**Background**

Fabricators and repair crews cut plate at several places in a day, often where there is no compressed air. They need a wheeled air plasma cutter with its own compressor, which one person can take to the job. For heavy cuts it should also run on a workshop's air line.

**Goals**

- Cutting current adjustable from 25 to 100 A, with 50% duty at full current in air of 40 °C.
- At least 130 L/min of oil-free air at 0.5 MPa from the machine itself, for the smaller nozzles. The largest nozzles need 250 L/min, which may come from shop air at up to 0.8 MPa.
- One person moves it, lifting no more than 150 N in all.
- It neither tips nor rolls away on a 10 degree ramp.
- Parked, it fits in a van bay 750 x 750 mm and 700 mm high, without torch, leads and mains cable.
- Mass 70 kg at most, without torch and leads.

**Constraints**

- Supply: 380 V three-phase, fused at 40 A.
- Protection IP21.
- Torch connector G 3/8; work lead with a 13 mm pin (size 35-50); shop air by hose of 9 mm bore.
- 3,000 machines a year.
- Works cost 1,200 euros at most. Tooling has to be paid back within that.
- We build welding and workshop equipment. We have machining, sheet metal, tube work, welding, finishing, assembly and electrical test in house. Regular suppliers cover forgings, castings of all kinds, extrusions, powder metal, plastics, rubber, springs, stampings, windings, electronics and catalogue parts.

## Design

**What the cut asks for**

At 100 A and about 120 V the arc takes 12 kW. With losses, pump and some reserve I allow 18 kW from the mains. That is 18,000 / (1.73 x 380) = 27 A, or about 31 A with a rectifier's uneven current, under the 40 A fuse.

The pump's relief valve opens at 0.8 MPa, and that pressure sizes the pump. For the frame, the worst case is a loaded machine bumped over a kerb.

**Air without a tank**

A tank would let the pump rest. But 24 L falling from 0.8 to 0.5 MPa gives only 72 L. Five minutes of cutting take 650 L, so the pump would still have to give about 115 L/min. The tank loses, and the pump feeds the torch directly.

An oiled pump would need separators, so the pistons run dry. A four-pole motor turns at about 1,400 rpm. Two cylinders of 80 mm bore and 20 mm stroke sweep 2 x 0.1005 L x 1,400 = 281 L/min, which allows for more than half being lost. One cylinder of the same stroke would need a 113 mm bore and put 8 kN on its crank; each of the two puts 0.8 x 5,027 = 4.0 kN. With the cranks 180 degrees apart the pistons' inertia forces also oppose each other, and leave a couple that counterweights reduce.

**A piston that rocks**

A wrist pin running dry is one more wearing joint. I leave it out: the rod carries the piston rigidly and tilts by asin(10/139) = 4.1 degrees, and a flexible cup of carbon-graphite-filled PTFE keeps the seal. The barrel is aluminium, hard-anodised, as the cup's filler would soon wear a bare bore.

The price is top clearance. It is 0.8 mm at top centre, but just after it the tilted rim rises by about 0.35 mm, which leaves 0.45 mm.

A sealed 40 x 62 x 12 bearing sits on each sintered eccentric. The rod's eye is split, so that bearing and eccentric slide in together and one screw pinches them. The load acts 21 mm outboard of the main bearing's middle. That bearing sees 4.0 x 183/162 = 4.5 kN, and the 20 mm shaft seat 4,020 x 21 / 785 = 108 MPa. Where the shaft steps down to 15 mm, 7 mm from the load, it sees 4,020 x 7 / 331 = 85 MPa, raised by the sharp corner. The load comes from one side of the shaft, so half the stress alternates. Even tripled by corner or press fit, that is 3 x 108/2 = 162 MPa, under C45's fatigue limit of some 250 MPa.

Steel reeds 0.3 mm thick work in pockets of an aluminium valve plate. A fan at each end blows inward over bearings, barrels and windings.

**Cooling and drying the air**

Ideal compression to 0.5 MPa would heat the air to about 215 °C. It leaves through a hot-air hose into 2.8 m of 10 mm aluminium tube, wound beside one fan's intake. A filter-regulator then takes out water and sets the pressure. A shuttle valve ahead of it accepts either the pump's air or the shop's.

The narrowest bore is 6.5 mm. At 0.5 MPa, 150 L/min runs through it at 13 m/s and 250 L/min at 21 m/s.

**Twelve kilowatts within 70 kg**

A 50 Hz transformer for this output would weigh something like 100 kg, more than the whole machine may. An inverter at 20 kHz needs a ferrite transformer of 4.3 kg.

Its modules sit on an aluminium sink with 26 fins, 80 mm deep and 240 mm long: 26 x 2 x 0.08 x 0.24 = 1.0 m². I estimate 0.05 K/W in the fan's duct, so 900 W raises it 45 K.

Wet air parts share the case, so a folded sheet guard walls them off from live ones. A 47k resistor across the 100 µF link capacitor brings 540 V down to 60 V in about 10 s.

**Tipping it onto two wheels**

Two bent hoops of 30 x 15 x 1.5 tube stand 510 mm apart, with pump and case side by side on three cross members. If a third of 61 kg hangs at the middle of one member, it carries 200 x 510/4 = 25.5 Nm, or about 60 MPa at a 10 mm hole. A kerb may triple that to 180 MPa, under the 235 MPa at which S235 yields. The fatigue life of the bush's weld there isn't shown, and has to be worked out before release. Where one tube is bolted on another, a threaded bush is welded through the lower one and a sleeve lines the upper, so the bolt crushes neither.

Four castors would roll on a ramp unless someone sets their brakes. I use two 204 mm wheels at one end, and four rubber-footed legs that hold them 5 mm off the floor until the other end is lifted. With legs at that other end alone, and the wheels downhill on a 10 degree ramp, the feet would need a friction of 0.6 to hold the machine, which an oily floor won't give.

I estimate the centre of gravity 160 mm from the axle. A fixed handle kept within 750 mm would have its grip about 585 mm from the axle and need 598 x 160/585 = 164 N, over the limit; a cross bar at the very end would still need about 152 N. Handles that swing out 90 degrees put the grips 740 mm away, and the lift falls to about 130 N. Left out for good, they would make the machine 926 mm long, so they fold across the end. A snap button locks each when open.

**Tooling for 3,000 a year**

The cost limit favours one die for both pump ends. The crankcase is cast so that it serves either end when turned round; 6,000 a year share the tool. A handed pair would need a second die: at some 40,000 euros, 13 euros a machine in the first year. The heads are alike too. In the pump, only the fans need two hands.

Crankcases, heads, spacers, rods and caps are die-cast in A380, with draft, and stock left on machined faces. The eccentrics are pressed and sintered. Fans, grilles, filters and wheel hubs are injection moulded; tyres, grips and gaskets are compression moulded.

The frame is mostly sawn or bent stock tube and the case laser-cut, folded sheet, which need no dies of their own. Motor windings, bearings, power modules, valves, fittings and fasteners are bought.

**Building it**

Each frame side is welded and coated, then joined by end bar and cross members, and the wheels go on. The power source is built and wired on its base, closed except for its far side, and bolted in.

In the pump, each rod with its cup goes into a crankcase, followed by its barrel. Rotor, stator and shell go between the crankcases, and tie rods draw them together. Eccentrics, fans, valves and heads follow. The pump goes in on four rubber mounts; then come coil, hoses, roof, handles and side panel.

**Check against the brief**

One change isn't in the program yet: the one named below for the outlet hose. It holds up the release.

- 25 to 100 A: to be tested.
- 50% duty at 40 °C: to be tested. Run without a break, the sink would reach its cut-out's 85 °C, so there is little in hand: the modules' losses have to be worked out, and the sink enlarged if they pass 900 W.
- 130 L/min at 0.5 MPa: to be tested; I estimate 150.
- 250 L/min of shop air: to be tested for pressure drop. The pump alone can't feed the largest nozzles.
- Lift of 150 N: to be tested; about 130 N estimated.
- 10 degree ramp: to be tested, on an oily floor too. All the weight stands on the four feet, so they need a friction of only tan 10° = 0.18. With the centre of gravity about 310 mm up, and 100 mm from the edge of the feet by the wheels, the machine tips onto its wheels at about 18 degrees. It then leans 4.5 degrees further their way, and tips over them at about 24.
- Size: met, at under 685 x 677 x 597 mm of 750 x 750 x 700 with handles folded, over air hose, wheel bolts and lifting eyes.
- Mass: met, at 61 kg of 70.
- 40 A supply: to be tested; about 31 A expected.
- IP21: to be tested.
- Torch, work lead and shop air connections: met, with G 3/8, a 13 mm work socket and a tail for 9 mm hose.
- Cost: not costed. Parts, labour and tooling have to be added up against the 1,200 euros. The shared castings, stock tube, folded sheet and bought modules serve it.

Four weak spots remain. Tipped 25 degrees for moving, the machine has only 102 - 107 cos 25° + 60 sin 25° = 30 mm under the legs by its wheels, so they catch on higher kerbs unless it is tipped further. The brief doesn't say how high these are; the legs may have to move away from the wheels. The 0.45 mm rim gap leaves little for tolerances, which have to be added up from shaft to valve plate, with heat and bearing play. The pump's pitching on its mounts lies near running speed; I estimate 0.6 mm of movement at the heads with rubber of 50 to 55 Shore A, to be tested. If it is more, mounts of another hardness or spacing must part the two. The outlet hose is rated for 200 °C, so the air temperature at the head has to be measured, at the relief valve's 0.8 MPa and in air of 40 °C. Ideal compression then gives 313 x 9^0.286 = 587 K, or 314 °C, at which the hose could burst. It must become an all-metal one, of corrugated stainless steel under a braid, with screwed ends and a longer run in wider bends, as the 30 mm bends drawn could crack it while the pump shakes. The roof is 80 mm above the head's port, which leaves only about 40 mm for a bend there. So the route has to be worked out anew, from the least radius that the hose's maker allows for such shaking. The silicone head gaskets and FKM link seals meet the same air, so their temperature has to be worked out too.

design.py (build123d, millimetres) builds the pieces and their assembly, and ends with product, the parts list, where each made piece names the folder of its shop programs. Its other words: bodies: what moves as one, the first standing still; joins: how the copies of a body hold; joints: a tree, each at 0 in the pose drawn; after: joints that move first; holds_by: the pair that keeps a setting, or hand, or load; stops: copies that meet at the end of a range; loops: pins that close a linkage; cables: drawn only; order: each copy with the way it comes from, and how far; show: about six seconds of the product at work; along: threaded on before the wire is fixed; limbs: a latch, tab or flap that bends as part of its piece; yearly: how many are made in a year; spec: the ratings, loads, sizes and flows of such a product. Part 1 of 3:

FILE: design.py
"""Air plasma cutter with an oil-free twin-cylinder compressor, on a wheeled tube frame."""
from collections import namedtuple
from functools import cache
from math import asin, cos, degrees, pi, radians, sin, tan

from build123d import *


X, Y, Z = Vector(1, 0, 0), Vector(0, 1, 0), Vector(0, 0, 1)
UP, DOWN = (Align.CENTER, Align.CENTER, Align.MIN), (Align.CENTER, Align.CENTER, Align.MAX)
CUT, SIDES = Mode.SUBTRACT, (-1, 1)
PITCH = {3: 0.5, 4: 0.7, 5: 0.8, 6: 1, 8: 1.25, 12: 1.75}
G38, G38_PITCH, G18, G18_PITCH = 16.66, 1.337, 9.73, 0.907  # pipe threads G 3/8 and G 1/8
Bore = namedtuple("Bore", "at along d depth pitch blind", defaults=(0, False))

# Frame
TUBE_H, TUBE_W, TUBE_T, TUBE_R = 15, 30, 1.5, 3
HOOP_L, HOOP_LOW, HOOP_TOP, HOOP_Y, HOOP_R, KNEE_Z, SLOPE = 560, 130, 560, 255, 60, 365, 14
OUTER, INNER, DECK = HOOP_Y + TUBE_W / 2, HOOP_Y - TUBE_W / 2, HOOP_LOW + 2 * TUBE_H
LEAN = tan(radians(SLOPE))
RAIL_Z, KINK_X, END_BAR_Z = 423, 439, 405
LEG_X, LEG_W, BLOCK_W, BLOCK_H, POST_T, PLUG_T = (105, 365), 60, 100, 65, 2, 2
LEG_H = HOOP_LOW - PLUG_T
ROOF_X, ROOF_W, ROOF_T, ROOF_Z, CANOPY_SCREW_Y, EYE_X = (86, 440), 25, 6, HOOP_TOP - TUBE_H, 222, (364, 128)
SHEET, SHEET_R, SLEEVE_D, BUSH_D, EYE_BUSH_D = 1.2, 1.5, 8, 10, 12
BOX_X, BOX_L, BOX_H, BOX_OUT, BOX_T, BOX_LIP = 224, 192, 54, 40, 1.5, 16  # lip
# Wheels
WHEEL_X, WHEEL_R, TYRE_W, RIM_R, HUB_W, SECTORS = 455, 102, 46, 57, 54, 5
WHEEL_Z = WHEEL_R + 5  # the parked machine stands on its four legs, with the wheels clear of the floor
AXLE_D, COLLAR_T, WHEEL_Y = 20, 3, 300.5
AXLE_END = WHEEL_Y + HUB_W / 2 + 0.5 - OUTER
# Handles
HANDLE_D, HANDLE_T, HANDLE_L, TAIL, HANDLE_Z, GRIP_L = 25, 1.5, 315, 8, 467, 120
PIVOT_X, BRACKET_T, BRACKET_W, BRACKET_GAP, STOP_T, STOP_L = (-48, -17), 5, 36, 27.6, 3, 21  # the gap has room for the powder coat
PIVOT_Y = OUTER - BRACKET_T - STOP_T - HANDLE_D / 2
LOCK_Y, LOCK_D, LOCK_PROUD, LOCK_TRAVEL, LOCK_DISH, REST_T = 20, 8, 6, 8, 14.5, 5  # snap button and rest
# Pump: x runs outward from a cylinder's axis, z up from the shaft
PUMP, CYLINDER_X = Vector(342, -135, 289), 102
BORE, THROW, ROD_L, TOP_GAP = 80, 10, 139, 0.8
DRUM_R, DRUM_IN, DRUM_OUT, DRUM_WALL, SPIGOT_L, WEB_X, STOCK = 80, -54, 45, 4.5, 4, -13, 0.5
TOWER, TOWER_Z, TOP_W, HEAD_SCREW, SPACER_H, PLATE_T, HEAD_H, FIN_H = 46, 121, 114, 49, 33, 6, 31, 16
ROD_WAY, ROD_WAY_DEPTH, SADDLE_R = (83, 84), 60, 14  # down the tower; it ends in a round saddle on the bearing web
FOOT_X, FOOT_Y, FOOT_Z, FOOT_W, FOOT_T, TIE_Y, TIE_Z, LUG_T = 26, 68, -84, 24, 8, 67, 55, 9
SHELL_D, SHELL_T, SHELL_BORE, SHELL_L, NOTCHES = 156, 3, 151, 2 * (CYLINDER_X + DRUM_IN), 20
MAIN_BEARING, ROD_BEARING = (20, 47, 14), (40, 62, 12)  # 6204 and 6908
ROTOR_BORE, JOURNAL_D, FLAT, SHAFT_END, SEAT_X, WEIGHT_X, SET_X, FAN_END = 24, 15, 6.5, 43.5, -7, 20.5, 14, 44
KEY, KEY_X, KEY_FLOOR, SHIM_T = (20, 5, 5), 8, 4.5, 1  # parallel key DIN 6885, and the room behind a main bearing
BARREL_D, BARREL_SEAT, BARREL_DROP, CAP_T, CUP_T, CUP_ID, CAP_SEAT = 88, 85, 13, 6, 1.1, 60, 1  # the cap is drawn down on its seat, and squeezes the cup
PLATE_Z = TOWER_Z + SPACER_H
ROD_TOP = PLATE_Z - TOP_GAP - THROW - CAP_T - CAP_SEAT
REED_T, REED_L, REED_Y, PORT_D, LIMITER_T, REED_LIFT, REED_SUNK = 0.3, 28, 18, 10, 1.2, 6, 0.8
KEEPER_L, KEEPER_T, INLET_RELIEF = 7, 0.8, 22  # the inlet reed's keeper, and the room for the air to pass round its tip
INLET_SUNK = REED_SUNK + KEEPER_T
SEAL_R, SEAL_W, SEAL_DEPTH = 41.75, 2.8, 1.6  # groove for an O-ring 81.5 x 2
PORT_Z, PORT_FACE, LINK_Y, LINK_SEAT, PLUG_X, CHAMBER = 15.5, 59.5, 25, 17.5, 35, 50.5
GLAND_AT, GRILLE_SCREW_X, RAIL_BOLT_Y = (-28, -32), 40, 92
PUMP_EARTH = Vector(-30, 0, -DRUM_R - 1)  # boss for the earth strap
MEMBER_X = (111, PUMP.X - CYLINDER_X - FOOT_X, PUMP.X + CYLINDER_X + FOOT_X)
MOUNT_H = PUMP.Z + FOOT_Z - DECK - TUBE_H
# Air line
COIL, COIL_R, COIL_D, COIL_WALL, COIL_BEND, COIL_YAW = Vector(97, -160, 177), 42, 10, 1.5, 25, 10
COIL_TURNS, COIL_PITCH, STRAIGHT, TOP_R = 8.25, 43, 15, 32
RETURN_Y, SOCKET, HOSE_D, HOSE_BORE, BARB_D, AIR_BORE = -220, 9, 15, 9, 9.6, 6.5
# Power source, measured from the middle of its rear lower edge
CASE_FOOT, CASE_L, CASE_W, CASE_H, CASE_KNEE, BROW = 9, 477, 236, 353, 226, 12
CASE = Vector(48, CASE_W / 2, DECK + CASE_FOOT)
BASE_T, BASE_H, HALF = 2, 30, CASE_W / 2 - SHEET
COVER_SCREWS, PANEL_SCREWS = [(29, 274), (238, 16), (450, 140)], [(y, 19) for y in (-100, 100)]
FLANGE_TOP, TOP_SCREWS = CASE_H - 25, [(431, y) for y in (-70, 70)]
GUARD_X, GUARD_Y, GUARD_LIP, WINDOW, WINDOW_AT = 132, 42, 18, (80, 220), (86, 180)
SIDE_SCREWS = {"base": [(x, 16) for x in (29, 180, 330)], "rear": [(29, 170)], "guard": [(GUARD_X + 10, 170)], "front": [(450, z) for z in (60, 200)], "cover": [(x, 340) for x in (29, 225, 420)]}
CASE_BOLTS = [(x - CASE.X, s * 100) for x in MEMBER_X[::2] for s in SIDES]
SINK, SINK_L, SINK_BASE, FINS, FIN_T, FIN_PITCH, FIN_DEPTH = Vector(192, -36, BASE_T + 2), 240, 14, 26, 1.2, 4.8, 80  # 1.0 m2 in the fan's duct: 0.05 K/W
SINK_W, SINK_H, SINK_FOOT, SINK_SCREW_X, EAR_T = (FINS - 1) * FIN_PITCH + FIN_T, FIN_DEPTH + SINK_BASE, 15, 70, 3
SINK_SCREWS = [(SINK.X + a * SINK_SCREW_X, SINK.Y + b * (SINK_W / 2 + 9)) for a in SIDES for b in SIDES]
MODULE, MODULE_X, THERMAL_AT, EARTH_AT = (34, 66, 30), (-74, -32, 10, 52, 94), (-11, 52), [(331, y) for y in (-100, 28)]
UNITS = {  # place on the base, body, terminals along x and y
    "Transformer": ((395, SINK.Y), (90, 100, 110), (2, 3)), "Link capacitor": ((167, 76), (60, 44, 80), (2, 1)), "Ignition unit": ((236, 76), (70, 44, 70), (3, 2)),
    "Choke": ((315, 76), (80, 44, 115), (2, 2)), "Current sensor": ((372, 76), (30, 44, 50), (2, 3)), "Transfer relay": ((399, 76), (20, 44, 35), (2, 2)),
    "Trigger relay": ((441, 76), (20, 44, 35), (2, 2))}
HUNG = {  # wall of the guard and height on it, body, terminals
    "Contactor": (("inner", 215), (48, 44, 80), (4, 2)), "Power supply": (("inner", 295), (48, 44, 95), (3, 2)),
    "Bleed resistor": (("front", 115), (20, 30, 16), (1, 2)), "Current transformer": (("front", 150), (24, 30, 30), (2, 2))}
FAN_AT, FAN_W, FAN_T, FAN_SCREW, FAN_HOLE = (SINK.Y, 95), 120, 38, 105, 4.4  # the standard 120 mm fan frame
BREAKER_AT, BREAKER, BREAKER_SCREW = (-58, 294), (54, 62), 35
AIR_AT, SHOP_AIR_AT, MAINS_AT, MOTOR_AT, REGULATOR_X = (77, 199), (77, 268), (10, 268), (-5, 200), 87
WORK_AT, TRIGGER_AT, PILOT_AT, DRAIN_AT, SOCKET_KEY = (77, 95), (77, 147), (77, 54), (SHEET + REGULATOR_X, AIR_AT[0]), (25, 4)
PLUGS = {**{name: (-44 + 12 * k, -37) for k, name in enumerate(("supply", "contactor", "valve", "ignition", "trigger", "test", "interlock", "fault"))},  # first pin of each header on the board
         **{name: (-44 + 13 * k, 37) for k, name in enumerate(("lamp", "transfer", "knob", "sensor", "primary", "gate A", "gate B"))}}
POT_AT, LAMPS_AT, SWITCHES_AT = (68, 62), [(y, 104) for y in (50, 86)], [(y, 22) for y in (50, 86)]
BOARD_AT, BOARD, BOARD_HOLES, STANDOFF = (-40, 66), (120, 90, 1.6), (110, 80), 10


def facing(at, axis):
    return Location(Plane(Vector(at), z_dir=Vector(axis)))


def drill(holes):
    """Threads stand at their major diameter; a blind one has its core hole three pitches deeper."""
    for h in holes:
        with Locations(facing(h.at, h.along)):
            Cylinder(h.d / 2, h.depth, rotation=(0, 0, 20), align=UP, mode=CUT)
            if h.blind:
                Cylinder(round(h.d - h.pitch, 1) / 2, h.depth + 3 * h.pitch, align=UP, mode=CUT)


def spin(points, mode=Mode.ADD, axis=Axis.Z):
    """Revolves points (radius, place along the axis) about z or x."""
    with BuildSketch(Plane.XZ) as section:
        Polygon(*[p if axis == Axis.Z else p[::-1] for p in points], align=None)
    revolve(section.sketch, axis, mode=mode)


def spun(points, axis=Axis.Z):
    with BuildPart() as p:
        spin(points, axis=axis)
    return p.part


def strip(plane, points, t, r, length):
    """Bent sheet whose mid-line runs through the points, to both sides of the plane."""
    with BuildSketch(plane) as section:
        with BuildLine():
            FilletPolyline(points, radius=r + t / 2)
        trace(line_width=t)
    extrude(section.sketch, length / 2, dir=plane.z_dir, both=True)


def box_tube(w, h, wall=TUBE_T):
    RectangleRounded(w, h, TUBE_R)
    RectangleRounded(w - 2 * wall, h - 2 * wall, TUBE_R - wall, mode=CUT)


def sawn(plane, w, h, length, holes, wall=TUBE_T):
    with BuildPart() as p:
        with BuildSketch(plane):
            box_tube(w, h, wall)
        extrude(amount=length / 2, both=True)
        drill(holes)
    return p.part


def bent(points, holes=()):
    with BuildPart() as p:
        with BuildLine(Plane.XZ) as path:
            FilletPolyline(points, radius=HOOP_R)
        with BuildSketch(Plane(path.line @ 0, x_dir=Y, z_dir=X)):
            box_tube(TUBE_W, TUBE_H)
        sweep(path=path.line)
        drill(holes)
    return p.part


def sleeved(at, along, depth=TUBE_H):
    """A bolt hole through a tube, with room for a sleeve that keeps it from being crushed"""
    return Bore(at, along, 6.6, depth), Bore(at, along, SLEEVE_D + 0.2, 4)


# ---- Frame
E = TUBE_H / 2
# A hoop's ends are butt-welded over the axle block; the gap is drawn open
HOOP_PATH = [(WHEEL_X + 0.25, HOOP_LOW + E), (HOOP_L - E, HOOP_LOW + E), (HOOP_L - E, KNEE_Z),
             (HOOP_L - E - (HOOP_TOP - E - KNEE_Z) * LEAN, HOOP_TOP - E), (E, HOOP_TOP - E), (E, HOOP_LOW + E), (WHEEL_X - 0.25, HOOP_LOW + E)]
RISE = (HOOP_L - E - KINK_X) * cos(radians(SLOPE)) - (RAIL_Z - KNEE_Z) * sin(radians(SLOPE)) - E
RAIL_PATH = [(TUBE_H, RAIL_Z), (KINK_X, RAIL_Z), (KINK_X + RISE * cos(radians(SLOPE)), RAIL_Z + RISE * sin(radians(SLOPE)))]
HOOP_HOLES = [[*[Bore((x, 0, HOOP_LOW + TUBE_H), -Z, BUSH_D, TUBE_H) for x in MEMBER_X], *[h for x in ROOF_X for h in sleeved((x, 0, HOOP_TOP), -Z)],
               Bore((eye, 0, HOOP_TOP), -Z, EYE_BUSH_D, TUBE_H), *sleeved((E, s * TUBE_W / 2, END_BAR_Z), -s * Y, TUBE_W)] for eye, s in zip(EYE_X, SIDES)]
MEMBER_L, PUMP_RAIL_L = 2 * (OUTER - PLUG_T), 2 * RAIL_BOLT_Y + 22
CASE_BOLT_Y = [CASE.Y + y for _, y in CASE_BOLTS[:2]]
MEMBER_HOLES = [*[h for s, y in zip(SIDES, CASE_BOLT_Y) for h in (*sleeved((0, s * HOOP_Y, E), -Z), *sleeved((0, y, -E), Z))],
                *[Bore((0, PUMP.Y + s * RAIL_BOLT_Y, E), -Z, BUSH_D, TUBE_H) for s in SIDES]]
PUMP_RAIL_HOLES = [h for s in SIDES for h in (*sleeved((0, s * RAIL_BOLT_Y, E), -Z), Bore((0, s * FOOT_Y, E), -Z, 6.6, 4), Bore((0, s * FOOT_Y, -E), Z, 12, 4))]
END_BAR_HOLES = [Bore((-E, RETURN_Y, 0), X, 16.5, TUBE_H)]
BLOCK_HOLES = [Bore((0, -TUBE_W / 2, WHEEL_Z - HOOP_LOW + BLOCK_H / 2), Y, AXLE_D, TUBE_W)]
ROOF_HOLES = [Bore((0, s * y, 0), -Z, d, ROOF_T, PITCH[d]) for s in SIDES for y, d in ((HOOP_Y, 6), (CANOPY_SCREW_Y, 5))]


def make_near_hoop():
    return bent(HOOP_PATH, HOOP_HOLES[0])


def make_far_hoop():
    return bent(HOOP_PATH, HOOP_HOLES[1])


def make_guard_rail():
    return bent(RAIL_PATH)


def make_leg():
    return sawn(Plane.XY, LEG_W, TUBE_W, LEG_H, [], POST_T)


def make_axle_block():
    return sawn(Plane.XY, BLOCK_W, TUBE_W, BLOCK_H, BLOCK_HOLES, POST_T)


def make_cross_member():
    return sawn(Plane.XZ, TUBE_W, TUBE_H, MEMBER_L, MEMBER_HOLES)


def make_pump_rail():
    return sawn(Plane.XZ, TUBE_W, TUBE_H, PUMP_RAIL_L, PUMP_RAIL_HOLES)


def make_end_bar():
    return sawn(Plane.XZ, TUBE_H, TUBE_W, 2 * INNER, END_BAR_HOLES)


def make_roof_bar():
    with BuildPart() as p:
        Box(ROOF_W, 2 * OUTER, ROOF_T, align=DOWN)
        drill(ROOF_HOLES)
    return p.part


def make_canopy():
    """Lies on the roof bars, and follows the hoops' corners down at both ends."""
    t, r, width, droop = SHEET, HOOP_R - E, 2 * INNER - 4, 50
    front = HOOP_PATH[3][0] - HOOP_R * tan(radians(45 - SLOPE / 2)) + (r + t / 2) * tan(radians(droop / 2))
    with BuildPart() as p:
        strip(Plane.XZ, [(TUBE_H - t / 2, -60), (TUBE_H - t / 2, t / 2), (front, t / 2), (front + 25 * cos(radians(droop)), t / 2 - 25 * sin(radians(droop)))], t, r, width)
        middle, length, edge = sum(ROOF_X) / 2, ROOF_X[1] - ROOF_X[0] - ROOF_W - 4, (width - t) / 2
        with Locations(*[(middle, s * width / 2, 0) for s in SIDES]):
            Box(length + 3, 8, 3 * t, mode=CUT)
        strip(Plane.YZ.offset(middle), [(-edge, -8), (-edge, t / 2), (edge, t / 2), (edge, -8)], t, SHEET_R, length)
        drill([Bore((x, s * CANOPY_SCREW_Y, t), -Z, 5.5, t) for x in ROOF_X for s in SIDES])
    return p.part


def make_spares_box():
    """Laps over the near top rail, and is open toward the pump above a lip that keeps the spares in."""
    t, r, floor = BOX_T, SHEET_R, 1.5 * BOX_T - BOX_H
    with BuildPart() as p:
        strip(Plane.YZ, [(TUBE_W - 8, t / 2), (t / 2 - BOX_OUT, t / 2), (t / 2 - BOX_OUT, floor), (-t / 2, floor), (-t / 2, floor + BOX_LIP)], t, r, BOX_L - 2 * (t + r))
        edge = (BOX_L - t) / 2
        strip(Plane.XY.offset(t - BOX_H / 2), [(-edge, 0), (-edge, t / 2 - BOX_OUT), (edge, t / 2 - BOX_OUT), (edge, 0)], t, r, BOX_H - 2 * (t + r) - 2)
    return p.part


BRACKET_REACH, WEB_NOTCH = (30, 35), (14, 13)
LOCK_HOLES = [Bore((x - LOCK_Y, OUTER - PIVOT_Y, -s * (BRACKET_GAP / 2 + BRACKET_T)), s * Z, LOCK_D + 0.3, BRACKET_T) for x, s in zip(PIVOT_X, SIDES)]


def channel(k):
    """Open toward the middle of the frame; it reaches past the pivot, and carries the handle on its flanges."""
    t, edge, pivot, reach = BRACKET_T, (BRACKET_GAP + BRACKET_T) / 2, PIVOT_X[k], BRACKET_REACH[k]
    with BuildPart() as p:
        strip(Plane.YZ.offset((pivot - reach) / 2), [(BRACKET_W, edge), (t / 2, edge), (t / 2, -edge), (BRACKET_W, -edge)], t, t, reach - pivot)
        drill([Bore((pivot, OUTER - PIVOT_Y, 30), -Z, 6.3, 60)])
        if k == 0:  # the near web is cut back at the tip, and the stop shows behind it; the cut keeps off the bends
            with Locations((pivot - reach, 0, 0)):
                Box(2 * WEB_NOTCH[0], 3 * t, WEB_NOTCH[1], mode=CUT)
    return p.part


def bracket(k):
    """The opened handle's button snaps into a hole in the upper flange, which is dished for the finger."""
    hole = LOCK_HOLES[k]
    with BuildPart() as p:
        add(channel(k))
        with Locations(facing(hole.at, -hole.along)):
            CounterSinkHole(hole.d / 2, LOCK_DISH / 2, hole.depth + 1, 90)
    return p.part


def make_near_bracket():
    return bracket(0)


def make_far_bracket():
    return bracket(1)


def make_handle_rest():
    """Stands on the end bar. The far grip folds against its nose, and the near grip against the far one"""
    nose, top = PIVOT_X[1] + 14.9, HANDLE_Z + 10 - END_BAR_Z - TUBE_W / 2
    with BuildPart() as p:
        with BuildSketch(Plane.XZ) as outline:
            Polygon((TUBE_R, 0), (TUBE_H - TUBE_R, 0), (TUBE_H - TUBE_R, top), (nose, top), (nose, top - 20), align=None)
            fillet(outline.vertices().group_by(Axis.Y)[-1], 3)
        extrude(amount=REST_T / 2, both=True)
    return p.part


def make_handle_stop():
    with BuildPart() as p:
        Box(STOP_L, 16, STOP_T, align=UP)
    return p.part


HANDLE_HOLES = [Bore((0, 0, HANDLE_D / 2), -Z, 6.2, HANDLE_D), Bore((0, LOCK_Y, HANDLE_D / 2), -Z, LOCK_D + 0.4, 5)]


def make_handle():
    with BuildPart() as p:
        with BuildSketch(Plane.XZ.offset(TAIL)):
            Circle(HANDLE_D / 2)
            Circle(HANDLE_D / 2 - HANDLE_T, mode=CUT)
        extrude(amount=-HANDLE_L - TAIL)
        drill(HANDLE_HOLES)
    return p.part


GRIP_BORE = [(0, 0), (0, -GRIP_L), (HANDLE_D / 2 - 0.7, -GRIP_L), (HANDLE_D / 2 - 0.7, 0)]  # stretched onto the tube


def make_grip():
    with BuildPart() as p:
        spin([(0, 3), (0, -GRIP_L), (15.8, -GRIP_L), (15.8, 6 - GRIP_L), (15, 8 - GRIP_L), (14.6, 3)])
        fillet(p.edges().sort_by(Axis.Z)[-1], 4)
        spin(GRIP_BORE, CUT)
    return p.part


# ---- Wheels
AXLE = [(AXLE_D / 2 - 1, -TUBE_W - 3), (AXLE_D / 2 - 0.05, -TUBE_W - 2), (AXLE_D / 2 - 0.05, 0), (14, 0), (14, COLLAR_T),
        (AXLE_D / 2 - 0.05, COLLAR_T), (AXLE_D / 2 - 0.05, AXLE_END - 0.5), (AXLE_D / 2 - 0.55, AXLE_END)]
AXLE_HOLES = [Bore((0, 0, AXLE_END), -Z, 12, 21, PITCH[12], True)]
RIM_W, FLANGE_R, WEB, BOSS_R = TYRE_W / 2 - 3, RIM_R + 6, 17, 14
HUB_HOLES = [Bore((0, 0, HUB_W / 2), -Z, AXLE_D + 0.2, HUB_W)]


def make_axle():
    with BuildPart() as p:
        spin([(0, AXLE[0][1]), *AXLE, (0, AXLE_END)])
        drill(AXLE_HOLES)
    return p.part


def hub_pockets():
    """Those in the outer face, and those in the inner face between them."""
    with BuildPart() as p:
        with BuildSketch(Plane.XY.offset(WEB)):
            with PolarLocations(3.4, SECTORS):
                Polygon((0, 0), *[(60, s * 60 * tan(pi / SECTORS / 2)) for s in SIDES], align=None)
            Circle(RIM_R - 4, mode=Mode.INTERSECT)
            Circle(BOSS_R, mode=CUT)
        extrude(amount=3 - 2 * WEB, taper=0.8)
    return p.part, Rot(0, 180, 0) * p.part


def hub_moulding():
    """Its web steps from face to face in ten sectors."""
    with BuildPart() as p:
        half = [(AXLE_D / 2 - 0.3, HUB_W / 2), (BOSS_R - 0.3, HUB_W / 2), (BOSS_R, WEB), (RIM_R - 4, WEB), (RIM_R - 3.5, RIM_W + 3),
                (FLANGE_R, RIM_W + 2), (FLANGE_R, RIM_W), (RIM_R, RIM_W - 0.4)]
        spin([(AXLE_D / 2 - 0.7, 0), *half, *[(r, -z) for r, z in half[::-1]]])
        add(hub_pockets(), mode=CUT)
    return p.part


def make_hub():
    with BuildPart() as p:
        add(hub_moulding())
        drill(HUB_HOLES)
    return p.part

def make_tyre():
    w = TYRE_W / 2
    with BuildPart() as p:
        with BuildSketch(Plane.XZ) as section:
            half = [(RIM_R - 1.5, RIM_W - 0.4), (FLANGE_R + 0.3, RIM_W), (FLANGE_R + 0.3, w - 1), (75, w - 1.5), (77, w), (80, w), (82, w - 1), (WHEEL_R, w - 2)]
            Polygon(*half, *[(r, -z) for r, z in half[::-1]], align=None)
            fillet(section.vertices().group_by(Axis.X)[-1], 11)
            with Locations(*[(WHEEL_R, z) for z in (-7, 0, 7)]):
                Circle(1, mode=CUT)
        revolve(axis=Axis.Z)
        with Locations((0, 0, -w)), PolarLocations(79, 24):  # cored from the inner side so that it cures through
            Cone(7, 6, 32, align=UP, mode=CUT)
    return p.part


# ---- Pump
SEAT_R, FOOT_STOCK, BEARING_SEAT = SHELL_BORE / 2 - 0.05, 1.2, MAIN_BEARING[1]
# The rooms for crank and motor, to both sides of the bearing web
CRANK_ROOM = [(0, WEB_X + 3), (DRUM_R - DRUM_WALL - 3, WEB_X + 3), (DRUM_R - DRUM_WALL - 1, WEB_X + 5), (DRUM_R - DRUM_WALL, DRUM_OUT), (0, DRUM_OUT)]

MOTOR_ROOM = [(0, DRUM_IN - SPIGOT_L), (SEAT_R - 2.5, DRUM_IN - SPIGOT_L), (SEAT_R - 3.5, WEB_X - 3), (SEAT_R - 5.5, WEB_X - 1), (30.5, WEB_X - 1), (29, WEB_X - 2.5),
              (28.5, WEB_X - MAIN_BEARING[2]), (MAIN_BEARING[1] / 2 - STOCK, WEB_X - MAIN_BEARING[2]), (MAIN_BEARING[1] / 2 - STOCK - 0.5, WEB_X - STOCK),
              (19.5, WEB_X - STOCK), (19.3, WEB_X + 3), (0, WEB_X + 3)]
RIBS = [[(41, 54), (2, 54), (-14, 33), (-49, 33)], [(41, 44), (5, 44), (-13, 22), (-49, 22)], [(41, 33), (8, 33), (-11, 11), (-49, 11)],
        [(41, 22), (11, 22), (-8, 0), (-49, 0)], [(41, 11), (12, 11), (2, 0), (12, -11), (41, -11)], [(-8, 0), (11, -22), (41, -22)],
        [(-49, -11), (-10, -11), (9, -33), (41, -33)]]
KEY_HOLES = [(SET_X, 0), (0, -33)]  # for the keys of the set screw and the pinch screw
CORNERS = [(a * HEAD_SCREW, b * HEAD_SCREW) for a in SIDES for b in SIDES]
TIES = [(a * TIE_Y, b * TIE_Z) for a in SIDES for b in SIDES]
CRANKCASE_HOLES = [
    *[Bore((x, y, TOWER_Z), -Z, 6, 12, 1, True) for x, y in CORNERS], *[Bore((DRUM_IN, y, z), X, 5.5, LUG_T + 0.5) for y, z in TIES],
    *[Bore((FOOT_X, s * FOOT_Y, FOOT_Z), Z, 6, FOOT_T + 0.5, 1) for s in SIDES], Bore((GLAND_AT[0], -DRUM_R, GLAND_AT[1]), Y, 16, 22, 1.5),
    *[Bore((x, s * (DRUM_R + 2), z), -s * Y, 8.5, 20 if z else 9) for s in SIDES for x, z in KEY_HOLES],
    *[Bore((GRILLE_SCREW_X, s * (DRUM_R + 1), 0), -s * Y, 4, 6.5, PITCH[4]) for s in SIDES], Bore(PUMP_EARTH, Z, 5, 10, PITCH[5])]


def tower_core():
    """What the upper slide forms: the way for the rod, four pockets that keep the flange thin, and leads for the head screws"""
    with BuildPart() as p:
        with BuildSketch(Plane.XY.offset(TOWER_Z + STOCK)):
            RectangleRounded(*ROD_WAY, 3)
        extrude(amount=-ROD_WAY_DEPTH, taper=1.2)
        with BuildSketch(Plane.YZ), Locations((0, TOWER_Z + STOCK)):
            RectangleRounded(ROD_WAY[1], 2 * ROD_WAY_DEPTH, SADDLE_R)
        extrude(amount=TOP_W / 2, both=True, mode=Mode.INTERSECT)
        for start, depth in ((0, 17), (90, 9)):
            with BuildSketch(Plane.XY.offset(TOWER_Z + STOCK)), PolarLocations(50, 2, start):
                SlotOverall(86, 6, rotation=90)
            extrude(amount=-depth, taper=4)
        with Locations(*[(*at, TOWER_Z + STOCK) for at in CORNERS]):
            Cone(1.8, 2.35, 17, align=DOWN)
    return p.part


def web_windows():
    with BuildPart() as p:
        with BuildSketch(Plane.YZ.offset(WEB_X + 3)):
            with PolarLocations(50, 5, 150, 300):
                Circle(13)
        extrude(amount=-4, taper=4)
    return p.part


def foot_pockets():
    """Between the gussets, where the feet would be thick under the drum"""
    with BuildPart() as p:
        with BuildSketch(Plane.XY.offset(FOOT_Z - 40)), Locations((FOOT_X, 0)), GridLocations(0, 55, 1, 2):
            RectangleRounded(18, 49, 2)
        extrude(amount=40 + FOOT_T + 2, taper=1.5)
        Cylinder(DRUM_R + 0.3, 200, rotation=(0, 90, 0), mode=CUT)
    return p.part


@cache
def crankcase_casting():
    top, side, drum = TOWER_Z + 2, Plane.XZ, DRUM_R - 2
    with BuildPart() as p:
        with BuildSketch(side):  # tower
            with Locations((-0.5, 0)):
                Rectangle(2 * TOWER - 1, top, align=(Align.CENTER, Align.MIN))
        extrude(amount=TOWER + 1, both=True, taper=0.7)
        with BuildSketch(side):  # flange with an ear at each end
            half = [(TOP_W / 2, top), (TOP_W / 2, 104), (TOP_W / 2 - 4, 100), (TOWER - 2, 100), (TOWER - 10, 108)]
            Polygon(*half, *[(-x, z) for x, z in half[::-1]], align=None)
        extrude(amount=TOP_W / 2, both=True, taper=0.6)
        with BuildSketch(side):  # upright ribs
            with Locations((0, 80)), GridLocations(16, 0, 5, 1):
                Rectangle(5, 62)
        extrude(amount=TOWER + 6, both=True, taper=0.7)
        with BuildSketch(side):  # feet, each between two gussets
            with Locations((FOOT_X, FOOT_Z - FOOT_STOCK)):
                Rectangle(FOOT_W + 2, FOOT_T + FOOT_STOCK + 1, align=(Align.CENTER, Align.MIN))
                with GridLocations(FOOT_W - 3, 0, 2, 1):
                    Rectangle(5, 50, align=(Align.CENTER, Align.MIN))
        feet = extrude(amount=FOOT_Y + FOOT_W / 2, both=True, taper=0.6, mode=Mode.PRIVATE)
        with BuildSketch(Plane.YZ):
            half = [(FOOT_Y + FOOT_W / 2, FOOT_Z - 2), (FOOT_Y + FOOT_W / 2, FOOT_Z + FOOT_T + 1), (FOOT_Y + 2, -38)]
            Polygon(*half, *[(-y, z) for y, z in half[::-1]], align=None)
        add(feet & extrude(amount=DRUM_OUT, mode=Mode.PRIVATE))
        with BuildSketch(Plane.YZ.offset(DRUM_IN - STOCK)) as lugs:
            half = [(TIE_Y + 7, TIE_Z + 7), (0, TIE_Z + 8.5), (-TIE_Y - 7, TIE_Z + 7)]
            Polygon(*half, *[(-y, -z) for y, z in half], align=None)
            fillet([v for v in lugs.vertices() if abs(v.X) > 1], 7)
        extrude(amount=LUG_T + STOCK, dir=X)
        spin([(0, DRUM_IN - SPIGOT_L), (SEAT_R + STOCK, DRUM_IN - SPIGOT_L), (SEAT_R + STOCK, DRUM_IN - STOCK), (DRUM_R, DRUM_IN - STOCK), (DRUM_R, DRUM_IN + 5),
              (drum, DRUM_IN + 6), (drum, WEB_X - 1), (DRUM_R, WEB_X), (DRUM_R, DRUM_OUT), (0, DRUM_OUT)], axis=Axis.X)
        with BuildSketch(side):  # cooling ribs
            for rib in RIBS:
                with BuildLine():
                    FilletPolyline(rib, radius=3)
                trace(line_width=2.4)
        ribs = extrude(amount=DRUM_R + 5, both=True, mode=Mode.PRIVATE)
        add(ribs & spun([(0, DRUM_IN), (drum + 1.5, DRUM_IN), (drum + 1.5, WEB_X - 1), (DRUM_R + 1.5, WEB_X), (DRUM_R + 1.5, DRUM_OUT), (0, DRUM_OUT)], Axis.X))
        for (x, z), r, y in ((KEY_HOLES[0], 6.5, DRUM_R + 1), (KEY_HOLES[1], 6.5, DRUM_R - 3), ((GRILLE_SCREW_X, 0), 4.5, DRUM_R + 1)):
            with BuildSketch(side), Locations((x, z)):
                Circle(r)
            extrude(amount=y, both=True)
        with Locations(*[facing((x, s * 55, z), s * Y) for x, z in KEY_HOLES for s in SIDES]):
            Cone(2.8, 3.7, 28, align=UP, mode=CUT)
        with Locations(facing((GLAND_AT[0], 20 - DRUM_R, GLAND_AT[1]), -Y)):
            Cone(12.5, 12, 16.5, align=UP)
            Cone(6.2, 7, 40, mode=CUT)
        with Locations(PUMP_EARTH):
            Cone(6, 6.5, 6, align=UP)
        split(bisect_by=Plane.XY.offset(TOWER_Z + STOCK), keep=Keep.BOTTOM)
        spin(CRANK_ROOM, CUT, Axis.X)
        spin(MOTOR_ROOM, CUT, Axis.X)
        add([tower_core(), web_windows(), foot_pockets()], mode=CUT)
    return p.part


def make_crankcase():
    with BuildPart() as p:
        add(crankcase_casting())
        spin([(SEAT_R, DRUM_IN - 9), (SEAT_R, DRUM_IN), (SEAT_R + 20, DRUM_IN), (SEAT_R + 20, DRUM_IN - 9)], CUT, Axis.X)
        drill([Bore((WEB_X, 0, 0), -X, BEARING_SEAT, 16), Bore((0, 0, TOWER_Z), -Z, BARREL_SEAT, BARREL_DROP + 0.5)])
        split(bisect_by=Plane.XY.offset(TOWER_Z), keep=Keep.BOTTOM)
        split(bisect_by=Plane.XY.offset(FOOT_Z), keep=Keep.TOP)
        drill(CRANKCASE_HOLES)
    return p.part


NOTCH_W, NOTCH_L, LEAD_R, LEAD_L = 13, 7, SHELL_BORE / 2 + 0.4, 1.2
NOTCH_LS = [12 if 0 < k < 9 else NOTCH_L for k in range(NOTCHES)]  # deeper at the back, where most of the cooling air leaves


def make_motor_shell():
    with BuildPart() as p:
        Cylinder(SHELL_D / 2, SHELL_L)
        spin([(0, SHELL_L / 2), (LEAD_R, SHELL_L / 2), (SHELL_BORE / 2, SHELL_L / 2 - LEAD_L), (SHELL_BORE / 2, -SHELL_L / 2), (0, -SHELL_L / 2)], CUT)  # lead-in for the stator
        for k, length in enumerate(NOTCH_LS):
            with BuildSketch(Plane.YZ.rotated((0, 0, 360 * k / NOTCHES)).offset(SHELL_D / 2 - 5)), GridLocations(0, SHELL_L, 1, 2):
                RectangleRounded(NOTCH_W, 2 * length, 3)
            extrude(amount=6, mode=CUT)
    return p.part


SHOULDER_X = CYLINDER_X + WEB_X - SHIM_T - MAIN_BEARING[2]
SHAFT = [(ROTOR_BORE / 2 + 0.02, 36), (ROTOR_BORE / 2 - 0.25, 38), (ROTOR_BORE / 2 - 0.25, SHOULDER_X),
         (MAIN_BEARING[0] / 2 + 0.005, SHOULDER_X), (MAIN_BEARING[0] / 2 + 0.005, CYLINDER_X + SEAT_X - 0.5),
         (MAIN_BEARING[0] / 2 - 0.5, CYLINDER_X + SEAT_X), (JOURNAL_D / 2 - 0.01, CYLINDER_X + SEAT_X),
         (JOURNAL_D / 2 - 0.01, CYLINDER_X + SHAFT_END - 0.5), (JOURNAL_D / 2 - 0.5, CYLINDER_X + SHAFT_END)]
SHAFT_HOLES = [Bore((s * SHAFT[-1][1], 0, 0), -s * X, 5, 12, PITCH[5], True) for s in SIDES]
FLAT_FROM = CYLINDER_X + WEIGHT_X - 1


def make_key():
    with BuildPart() as p:
        with BuildSketch(Plane.XZ.offset(-KEY_FLOOR)), Locations((KEY_X, 0)):
            SlotOverall(*KEY[:2])
        extrude(amount=KEY[2], dir=Y)
    return p.part


def make_shaft():
    """The keyseats face opposite ways, which sets the cranks 180 degrees apart; the flats drive the fans."""
    with BuildPart() as p:
        half = [*SHAFT, (0, SHAFT[-1][1])]
        spin([*half, *[(r, -x) for r, x in half[::-1]]], axis=Axis.X)
        with PolarLocations(0, 2), Locations((FLAT_FROM, FLAT, 0)):
            Box(50, 5, 20, align=(Align.MIN, Align.MIN, Align.CENTER), mode=CUT)
        with PolarLocations(CYLINDER_X, 2):
            add(make_key(), mode=CUT)
        drill(SHAFT_HOLES)
    return p.part


ECCENTRIC_STEPS, SHOULDER_R = (SEAT_X, ROD_BEARING[2] / 2, ROD_BEARING[2] / 2 + 1.5, WEIGHT_X), 23
WEIGHT_R = 46  # the counterweight balances the piston too, so that the pump doesn't rock on its mounts
ECCENTRIC_HOLES = [Bore((0, THROW + SHOULDER_R, SET_X), -Y, 8, THROW + SHOULDER_R - 5, PITCH[8])]
JOURNAL = [(ROD_BEARING[0] / 2 - 0.3, SEAT_X), (ROD_BEARING[0] / 2 + 0.005, SEAT_X + 1), (ROD_BEARING[0] / 2 + 0.005, ECCENTRIC_STEPS[1])]  # with a lead-in for the bearing


def eccentric_levels(stock=0):
    """Outlines of journal, shoulder and counterweight, and of the bore with its keyway."""
    with BuildSketch() as weight:
        Circle(WEIGHT_R)
        Polygon((-50, -8), (-SHOULDER_R, THROW), (SHOULDER_R, THROW), (50, -8), (50, -50), (-50, -50), align=None, mode=Mode.INTERSECT)
        with Locations((0, THROW)):
            Circle(SHOULDER_R)
    with BuildSketch() as bore:
        Circle(JOURNAL_D / 2 - stock)
        Rectangle(KEY[1] + 0.04, KEY_FLOOR + KEY[2] + 0.3, align=(Align.CENTER, Align.MIN))
    return [Pos(0, THROW) * Face(Wire.make_circle(r)) for r in (JOURNAL[-1][0] + stock, SHOULDER_R)] + [weight.face(), bore.face()]


def make_eccentric():
    *levels, bore = eccentric_levels()
    with BuildPart() as p:
        add(Pos(0, THROW) * spun([(0, SEAT_X), *JOURNAL, (0, ECCENTRIC_STEPS[1])]))
        for outline, z in zip(levels[1:], ECCENTRIC_STEPS[1:]):
            extrude(Pos(0, 0, z) * outline, WEIGHT_X - z, dir=Z)
        extrude(bore, 30, both=True, mode=CUT)
        drill(ECCENTRIC_HOLES)
    return p.part


EYE_W, PINCH_Z, EAR_W, SLIT, HEAD_R = 13, -39.5, 20, 1.5, 38
SEAT_Z, CUP_SPIGOT = ROD_TOP + CAP_SEAT, CUP_ID / 2 - 0.2
ROD_DISH = [(0, ROD_TOP - 13.5), (1.8, ROD_TOP - 13.5), (2.3, SEAT_Z + STOCK), (6.5, SEAT_Z + STOCK), (7.5, ROD_TOP - 13), (10, ROD_TOP - 13), (26, ROD_TOP - 3), (27, SEAT_Z + STOCK),
            (CUP_SPIGOT + 0.3, SEAT_Z + STOCK), (CUP_SPIGOT + STOCK, ROD_TOP + STOCK)]
ROD_HOLES = [Bore((0, 0, SEAT_Z), -Z, 6, 13, 1, True), Bore((0, -EAR_W / 2 - 0.5, PINCH_Z), Y, 5.5, EAR_W / 2 + 0.5), Bore((0, 0, PINCH_Z), Y, 5, EAR_W / 2 + 0.5, PITCH[5])]


def pinch_pin():
    with BuildPart() as p, Locations(facing((0, EAR_W / 2, PINCH_Z), -Y)):
        Cone(1.5, 3, 4 * EAR_W, align=UP)
    return p.part


@cache
def rod_casting():
    with BuildPart() as p:
        with BuildSketch(Plane.YZ):
            Circle(ROD_BEARING[1] / 2 + 5)
            Rectangle(24, ROD_TOP - 14, align=(Align.CENTER, Align.MIN))
            Rectangle(EAR_W, 6 - PINCH_Z, align=(Align.CENTER, Align.MAX))
            Circle(ROD_BEARING[1] / 2 - STOCK - 0.3, mode=CUT)
        extrude(amount=EYE_W / 2, both=True, taper=1.5)
        for s in SIDES:
            with BuildSketch(Plane((s * EYE_W / 2, 0, 79), x_dir=Y, z_dir=s * X)):
                RectangleRounded(16, 84, 6)
            extrude(amount=-4.5, taper=5, mode=CUT)
        spin([*ROD_DISH, (HEAD_R, ROD_TOP + STOCK), (HEAD_R, ROD_TOP - 3), (33, ROD_TOP - 4), (11, ROD_TOP - 18), (0, ROD_TOP - 19)])
        add(pinch_pin(), mode=CUT)
    return p.part


def make_rod():
    """The cap bears on the middle boss and on the ring round it; these and the cup's seat are faced from the eye."""
    with BuildPart() as p:
        add(rod_casting())
        spin([(0, SEAT_Z), (CUP_SPIGOT, SEAT_Z), (CUP_SPIGOT, ROD_TOP), (HEAD_R + 1, ROD_TOP), (HEAD_R + 1, SEAT_Z + 1), (0, SEAT_Z + 1)], CUT)
        drill([Bore((-10, 0, 0), X, ROD_BEARING[1], 20), *ROD_HOLES])
        Box(20, SLIT, 60, align=DOWN, mode=CUT)
    return p.part


CUP_R = BORE / 2 + 0.2  # the lip springs against the bore and follows it as the rod tilts
CUP_OUT, CUP_IN = [(CUP_R - 2, 0), (CUP_R, 2), (CUP_R, 4.5)], [(CUP_R - CUP_T, 4.5), (CUP_R - CUP_T, 2.4), (CUP_R - 2.4, CUP_T), (CUP_ID / 2, CUP_T), (CUP_ID / 2, 0)]
BARREL = [(BARREL_SEAT / 2 - 0.6, -BARREL_DROP), (BARREL_SEAT / 2 - 0.05, 1 - BARREL_DROP), (BARREL_SEAT / 2 - 0.05, 0), (BARREL_D / 2, 0), (BARREL_D / 2, SPACER_H)]
BARREL_BORE = [(BORE / 2, SPACER_H), (BORE / 2, 2 - BARREL_DROP), (BORE / 2 + 0.8, -BARREL_DROP)]


def make_cup():
    """Turned from sintered tube, not warm-formed"""
    return spun(CUP_OUT + CUP_IN)


def make_piston_cap(stock=0):
    """The ring groove clears the inlet reed's screw."""
    top, groove, flank = CAP_T + stock, CAP_T - 1.2, 1.2 + stock
    return spun([(3.3, 0), (3.3, CAP_T - 3.7), (6.8, CAP_T - 0.2), (6.8, top), (18.5 - flank, top), (18.5, groove), (27, groove), (27 + flank, top), (HEAD_R - 0.1, top), (HEAD_R, 1), (HEAD_R - 1, 0)])


def make_barrel():
    return spun(BARREL + BARREL_BORE)


def spacer_room():
    """The room round the barrel, the vents at both ends of it, and the screw holes."""
    with BuildPart() as p:
        with BuildSketch(Plane.XY.offset(SPACER_H + STOCK)):
            RectangleRounded(TOP_W - 11, TOP_W - 11, 8)
            with Locations(*CORNERS):
                Circle(7, mode=CUT)
        extrude(amount=-SPACER_H - 2 * STOCK, taper=1.2)
        with BuildSketch(Plane.YZ), Locations((0, SPACER_H + STOCK)):
            Trapezoid(50, 14, 80, rotation=180, align=(Align.CENTER, Align.MIN))
        extrude(amount=TOP_W / 2, both=True)
        with Locations(*[(x, y, -STOCK) for x, y in CORNERS]):
            Cone(3.3, 3.7, SPACER_H + 2 * STOCK, align=UP)
    return p.part


def spacer_casting():
    with BuildPart() as p:
        with BuildSketch(Plane.XY.offset(-STOCK)):
            Rectangle(TOP_W - 3, TOP_W - 3)
            with Locations(*CORNERS):
                RectangleRounded(16, 16, 4)
            Rectangle(52, TOP_W)
        extrude(amount=SPACER_H + 2 * STOCK, taper=0.8)
        add(spacer_room(), mode=CUT)
    return p.part


def make_spacer():
    with BuildPart() as p:
        add(spacer_casting())
        Box(2 * TOP_W, 2 * TOP_W, SPACER_H, align=UP, mode=Mode.INTERSECT)
    return p.part


REED_W, REED_TAIL, REED_HOLE, REED_ROOT = 14, 6, 3.2, 6
POCKET, POCKET_X = (50, REED_W + 0.4), -3  # each reed lies in a pocket that keeps it over its port
REED_HOLES = [Bore((-REED_L / 2, s * REED_Y, PLATE_T), -Z, 3, PLATE_T, PITCH[3]) for s in SIDES]


def valve_plate_blank():
    with BuildPart() as p:
        with BuildSketch():
            RectangleRounded(TOP_W, TOP_W, 6)
            with Locations(*CORNERS):
                Circle(3.3, mode=CUT)
            with Locations(*[(REED_L / 2, s * REED_Y) for s in SIDES]):
                Circle(PORT_D / 2, mode=CUT)
        extrude(amount=PLATE_T)
    return p.part


def make_valve_plate():
    with BuildPart() as p:
        add(valve_plate_blank())
        spin([(SEAL_R + a * SEAL_W / 2, z) for a, z in ((-1, 0), (1, 0), (1, SEAL_DEPTH), (-1, SEAL_DEPTH))], CUT)
        for s, z, depth in zip(SIDES, (0, PLATE_T), (INLET_SUNK, REED_SUNK)):
            with BuildSketch(Plane.XY.offset(z)), Locations((POCKET_X, s * REED_Y)):
                SlotOverall(*POCKET)
            extrude(amount=-s * depth, mode=CUT)
        drill([Bore((REED_L / 2, -REED_Y, 0), Z, INLET_RELIEF, INLET_SUNK)])
        drill(REED_HOLES)
    return p.part


def make_reed():
    with BuildPart() as p:
        with BuildSketch():
            with Locations(((REED_L + REED_W / 2 - REED_TAIL) / 2, 0)):
                SlotOverall(REED_L + REED_W / 2 + REED_TAIL, REED_W)
            Circle(REED_HOLE / 2, mode=CUT)
        extrude(amount=REED_T)
    return p.part


def make_keeper():
    """Clamps the inlet reed across its whole width; the pocket keeps it square"""
    with BuildPart() as p:
        with BuildSketch():
            RectangleRounded(KEEPER_L, REED_W, 1)
            Circle(REED_HOLE / 2, mode=CUT)
        extrude(amount=KEEPER_T)
    return p.part


def make_limiter():
    t = LIMITER_T
    with BuildPart() as p:
        strip(Plane.XZ, [(-REED_TAIL, t / 2), (REED_ROOT, t / 2), (REED_ROOT + REED_L * cos(radians(REED_LIFT)), t / 2 + REED_L * sin(radians(REED_LIFT)))], t, SHEET_R, REED_W)
        drill([Bore((0, 0, 0), Z, REED_HOLE, t)])
    return p.part


def chambers(grow=0):
    """Inlet and outlet chamber in plan, grown by so much; their corners give way to the screws"""
    c, notch, bar, r = CHAMBER + grow, HEAD_SCREW - 9.5 + grow, 3.2 - grow, 1.2 + grow
    with BuildSketch(mode=Mode.PRIVATE) as s:
        with BuildLine():
            FilletPolyline((-c, bar), (c, bar), (c, notch), (notch, notch), (notch, c), (-notch, c), (-notch, notch), (-c, notch),
                           radius=[r, r, r, 9.5 - grow, r, r, 9.5 - grow, r], close=True)
        make_face()
        mirror(about=Plane.XZ)
    return s.sketch


def gasket_line(width):
    return chambers(3.2 + width / 2) - chambers(3.2 - width / 2)


def head_room():
    with BuildPart() as p:
        extrude(Pos(0, 0, -STOCK) * chambers(), HEAD_H - 4 + STOCK, dir=Z, taper=1.2)
        extrude(Pos(0, 0, -STOCK) * gasket_line(3.4), 2 + STOCK, dir=Z, taper=3)
    return p.part


HEAD_HOLES = [h for s in SIDES for h in (Bore((0, s * PORT_FACE, PORT_Z), -s * Y, G38, 11, G38_PITCH), Bore((PLUG_X, s * TOP_W / 2, HEAD_H - 9), -s * Y, 6, 8, 1),
                                         Bore((-TOP_W / 2, s * LINK_Y, PORT_Z), X, LINK_SEAT, 8))]


def head_pins():
    """Tapered pins of three slides: for the two ports, and for the seats of the link tubes."""
    pin = lambda d: Solid.make_cone(d / 2, d / 2 - 0.4, 12, Plane(origin=(0, 0, 0), x_dir=(1, 1, 0), z_dir=Z))
    return [*[facing((0, s * PORT_FACE, PORT_Z), -s * Y) * pin(14.6) for s in SIDES], *[facing((-TOP_W / 2, s * LINK_Y, PORT_Z), X) * pin(16.6) for s in SIDES]]


@cache
def head_casting():
    with BuildPart() as p:
        with BuildSketch(Plane.XY.offset(-STOCK)):
            RectangleRounded(TOP_W, TOP_W, 6)
        extrude(amount=HEAD_H + STOCK, taper=0.8)
        with BuildSketch(Plane.XY.offset(-STOCK)):  # pads for the ports
            RectangleRounded(28, 2 * PORT_FACE, 2)
        extrude(amount=HEAD_H - 2, taper=0.6)
        with BuildSketch(Plane.XY.offset(HEAD_H)):  # a ring of fins round a cup
            Circle(15)
            Circle(11.5, mode=CUT)
            with PolarLocations(31, 16, 360 / 32):
                Rectangle(35, 3.4)
        fins = extrude(amount=FIN_H, taper=2.5, mode=Mode.PRIVATE)
        add(fins & spun([(0, HEAD_H), (50, HEAD_H), (50, HEAD_H + 7), (34, HEAD_H + FIN_H), (0, HEAD_H + FIN_H)]))
        add(head_room(), mode=CUT)
        with Locations(*[(x, y, -STOCK) for x, y in CORNERS]):
            Cone(3.3, 3.7, HEAD_H + STOCK, align=UP, mode=CUT)
        add(head_pins(), mode=CUT)
    return p.part


def make_head():
    with BuildPart() as p:
        add(head_casting())
        split(bisect_by=Plane.XY, keep=Keep.TOP)
        drill(HEAD_HOLES)
    return p.part


def make_head_gasket():
    with BuildPart() as p:
        extrude(gasket_line(2), 2.5, dir=Z)
    return p.part


LINK_END, LINK_RING = CYLINDER_X - TOP_W / 2, CYLINDER_X - TOP_W / 2 + 3.5

LINK = [(10, LINK_END - 0.2), (LINK_SEAT / 2 - 0.05, LINK_END - 0.2), (LINK_SEAT / 2 - 0.05, LINK_RING - 1.1), (7.55, LINK_RING - 1.1), (7.55, LINK_RING + 1.1),
        (LINK_SEAT / 2 - 0.05, LINK_RING + 1.1), (LINK_SEAT / 2 - 0.05, LINK_END + 6.2), (LINK_SEAT / 2 - 0.5, LINK_END + 7), (6, LINK_END + 7)]


def make_link_tube():
    return spun([*LINK, *[(r, -z) for r, z in LINK[::-1]]])


BLADES, BLADE, FAN_R, FAN_HUB = 8, [(-9.5, 27), (-7.5, 27), (9.5, 41), (7.5, 41)], 69, 30
FAN_CUP = [(10.5, WEIGHT_X), (11, FAN_END - 3), (FAN_HUB - 2.7, FAN_END - 3), (FAN_HUB - 2.4, BLADE[0][1])]

def under_blades():
    """What the core forms, out to the tips."""
    (a, low), (b, _), (c, high), (d, _) = BLADE
    with BuildPart() as p:
        with BuildSketch(Plane.YZ.offset(FAN_HUB - 4)):
            Polygon(((a + b) / 2, low), (c + 1.5, low), (c, high), ((c + d) / 2, high), align=None)
        step = extrude(amount=FAN_R - FAN_HUB + 6, dir=X, mode=Mode.PRIVATE)
        with PolarLocations(0, BLADES):
            add(step)
    return p.part


def make_fan():
    """Blows in at the grille, over rod bearing, barrel and winding, and out at the spacer's vents and the shell's notches."""
    with BuildPart() as p:
        with BuildSketch(Plane.YZ.offset(FAN_HUB - 3)):
            Polygon(*BLADE, align=None)
        blade = extrude(amount=FAN_R - FAN_HUB + 3, dir=X, mode=Mode.PRIVATE)
        with PolarLocations(0, BLADES):
            add(blade)
        spin([(0, 0), (FAN_HUB - 1, 0), (FAN_HUB - 1, FAN_END), (0, FAN_END)], CUT)
        spin([(0, WEIGHT_X), *FAN_CUP, (FAN_HUB, BLADE[0][1]), (FAN_HUB - 0.3, FAN_END), (0, FAN_END)])
        add(under_blades() & spun([(FAN_HUB - 1, BLADE[0][1]), (FAN_HUB + 0.1, BLADE[0][1]), (FAN_HUB + 0.4, FAN_END), (FAN_HUB - 1, FAN_END)]))
        with BuildSketch(Plane.XY.offset(WEIGHT_X)):
            Circle(JOURNAL_D / 2 + 0.3)
            split(bisect_by=Plane.XZ.offset(-FLAT - 0.3), keep=Keep.TOP)
        extrude(amount=FAN_END - WEIGHT_X, taper=0.6, mode=CUT)
    return p.part


def make_left_fan():
    """The other hand, so that this end blows inward too."""
    return mirror(make_fan(), Plane.YZ)


GRILLE_R, GRILLE_WALL = 82.5, 2.5
GRILLE_IN = [(GRILLE_R - GRILLE_WALL - 1, 0), (GRILLE_R - GRILLE_WALL - 1.5, 13), (GRILLE_R - 6, 15), (24, 21.5), (0, 21.5)]
GRILLE_HOLES = [Bore((0, s * (DRUM_R - DRUM_WALL), GRILLE_SCREW_X - DRUM_OUT), -s * Y, 4.2, 6) for s in SIDES]  # for the tips of two screws in the crankcase


def grille_moulding():
    with BuildPart() as p:
        spin([*GRILLE_IN, (0, 24), (24, 24), (GRILLE_R - 0.5, 17), (GRILLE_R, 0)])
        fillet(p.edges().filter_by(GeomType.CIRCLE).sort_by(SortBy.RADIUS)[-2], 4)
        with BuildSketch():
            for r0, r1, count in ((26, 45, 24), (48, 68, 40)):
                with PolarLocations(0, count):
                    Polygon(*[(r, s * (r * tan(pi / count) - 1.4)) for r, s in ((r0, -1), (r1, -1), (r1, 1), (r0, 1))], align=None)
        extrude(amount=30, mode=CUT)
        with BuildSketch(Plane.XY.offset(16.5)):  # two lugs reach into the crankcase
            with GridLocations(0, 2 * (DRUM_R - DRUM_WALL) - 5, 1, 2):
                Rectangle(12, 4.2)
        extrude(amount=-27, taper=0.6)
    return p.part


def make_grille():
    with BuildPart() as p:
        add(grille_moulding())
        drill(GRILLE_HOLES)
    return p.part


CAN_R, CAN_FLOOR, CAN_H, NECK_L, LID_LOW = 26.5, 3, 35, 9, 27
# Neck, seat of the element and bayonet
CAN_IN = [(5, -NECK_L), (5.3, CAN_FLOOR + 2.5), (7.2, CAN_FLOOR + 2.5), (7.4, CAN_FLOOR + 6), (8.8, CAN_FLOOR + 6), (9.1, CAN_FLOOR + 2.5), (CAN_R - 2.7, CAN_FLOOR + 2.5), (CAN_R - 2.2, CAN_H)]
LUGS, LUG_ARC, LUG_R, LUG_Z, LID_TURN = 3, 24, CAN_R + 0.8, CAN_H - 2.5, 40


def sectors(points, start, arc, mode=Mode.ADD):
    """Revolves points (radius, z) through an arc, at each lug of the bayonet."""
    for k in range(LUGS):
        with BuildSketch(Plane.XZ.rotated((0, 0, start + 360 * k / LUGS))) as section:
            Polygon(*points, align=None)
        revolve(section.sketch, Axis.Z, arc, mode=mode)


def can_moulding(stock=0):
    with BuildPart() as p:
        spin([*CAN_IN, (CAN_R - 0.2, CAN_H), (CAN_R, LUG_Z), (CAN_R - 0.4, CAN_FLOOR), (G38 / 2 + 2 * stock, CAN_FLOOR), (G38 / 2 + stock, -NECK_L)])
        sectors([(CAN_R - 1, LUG_Z), (LUG_R, LUG_Z), (LUG_R, CAN_H - 1), (CAN_R - 1, CAN_H - 0.2)], -LUG_ARC / 2, LUG_ARC)
        with Locations((0, 0, CAN_FLOOR)), PolarLocations(21, 8):  # air inlets
            Cylinder(2.2, 2.5, align=UP, mode=CUT)
    return p.part


def make_filter_can():
    return can_moulding()
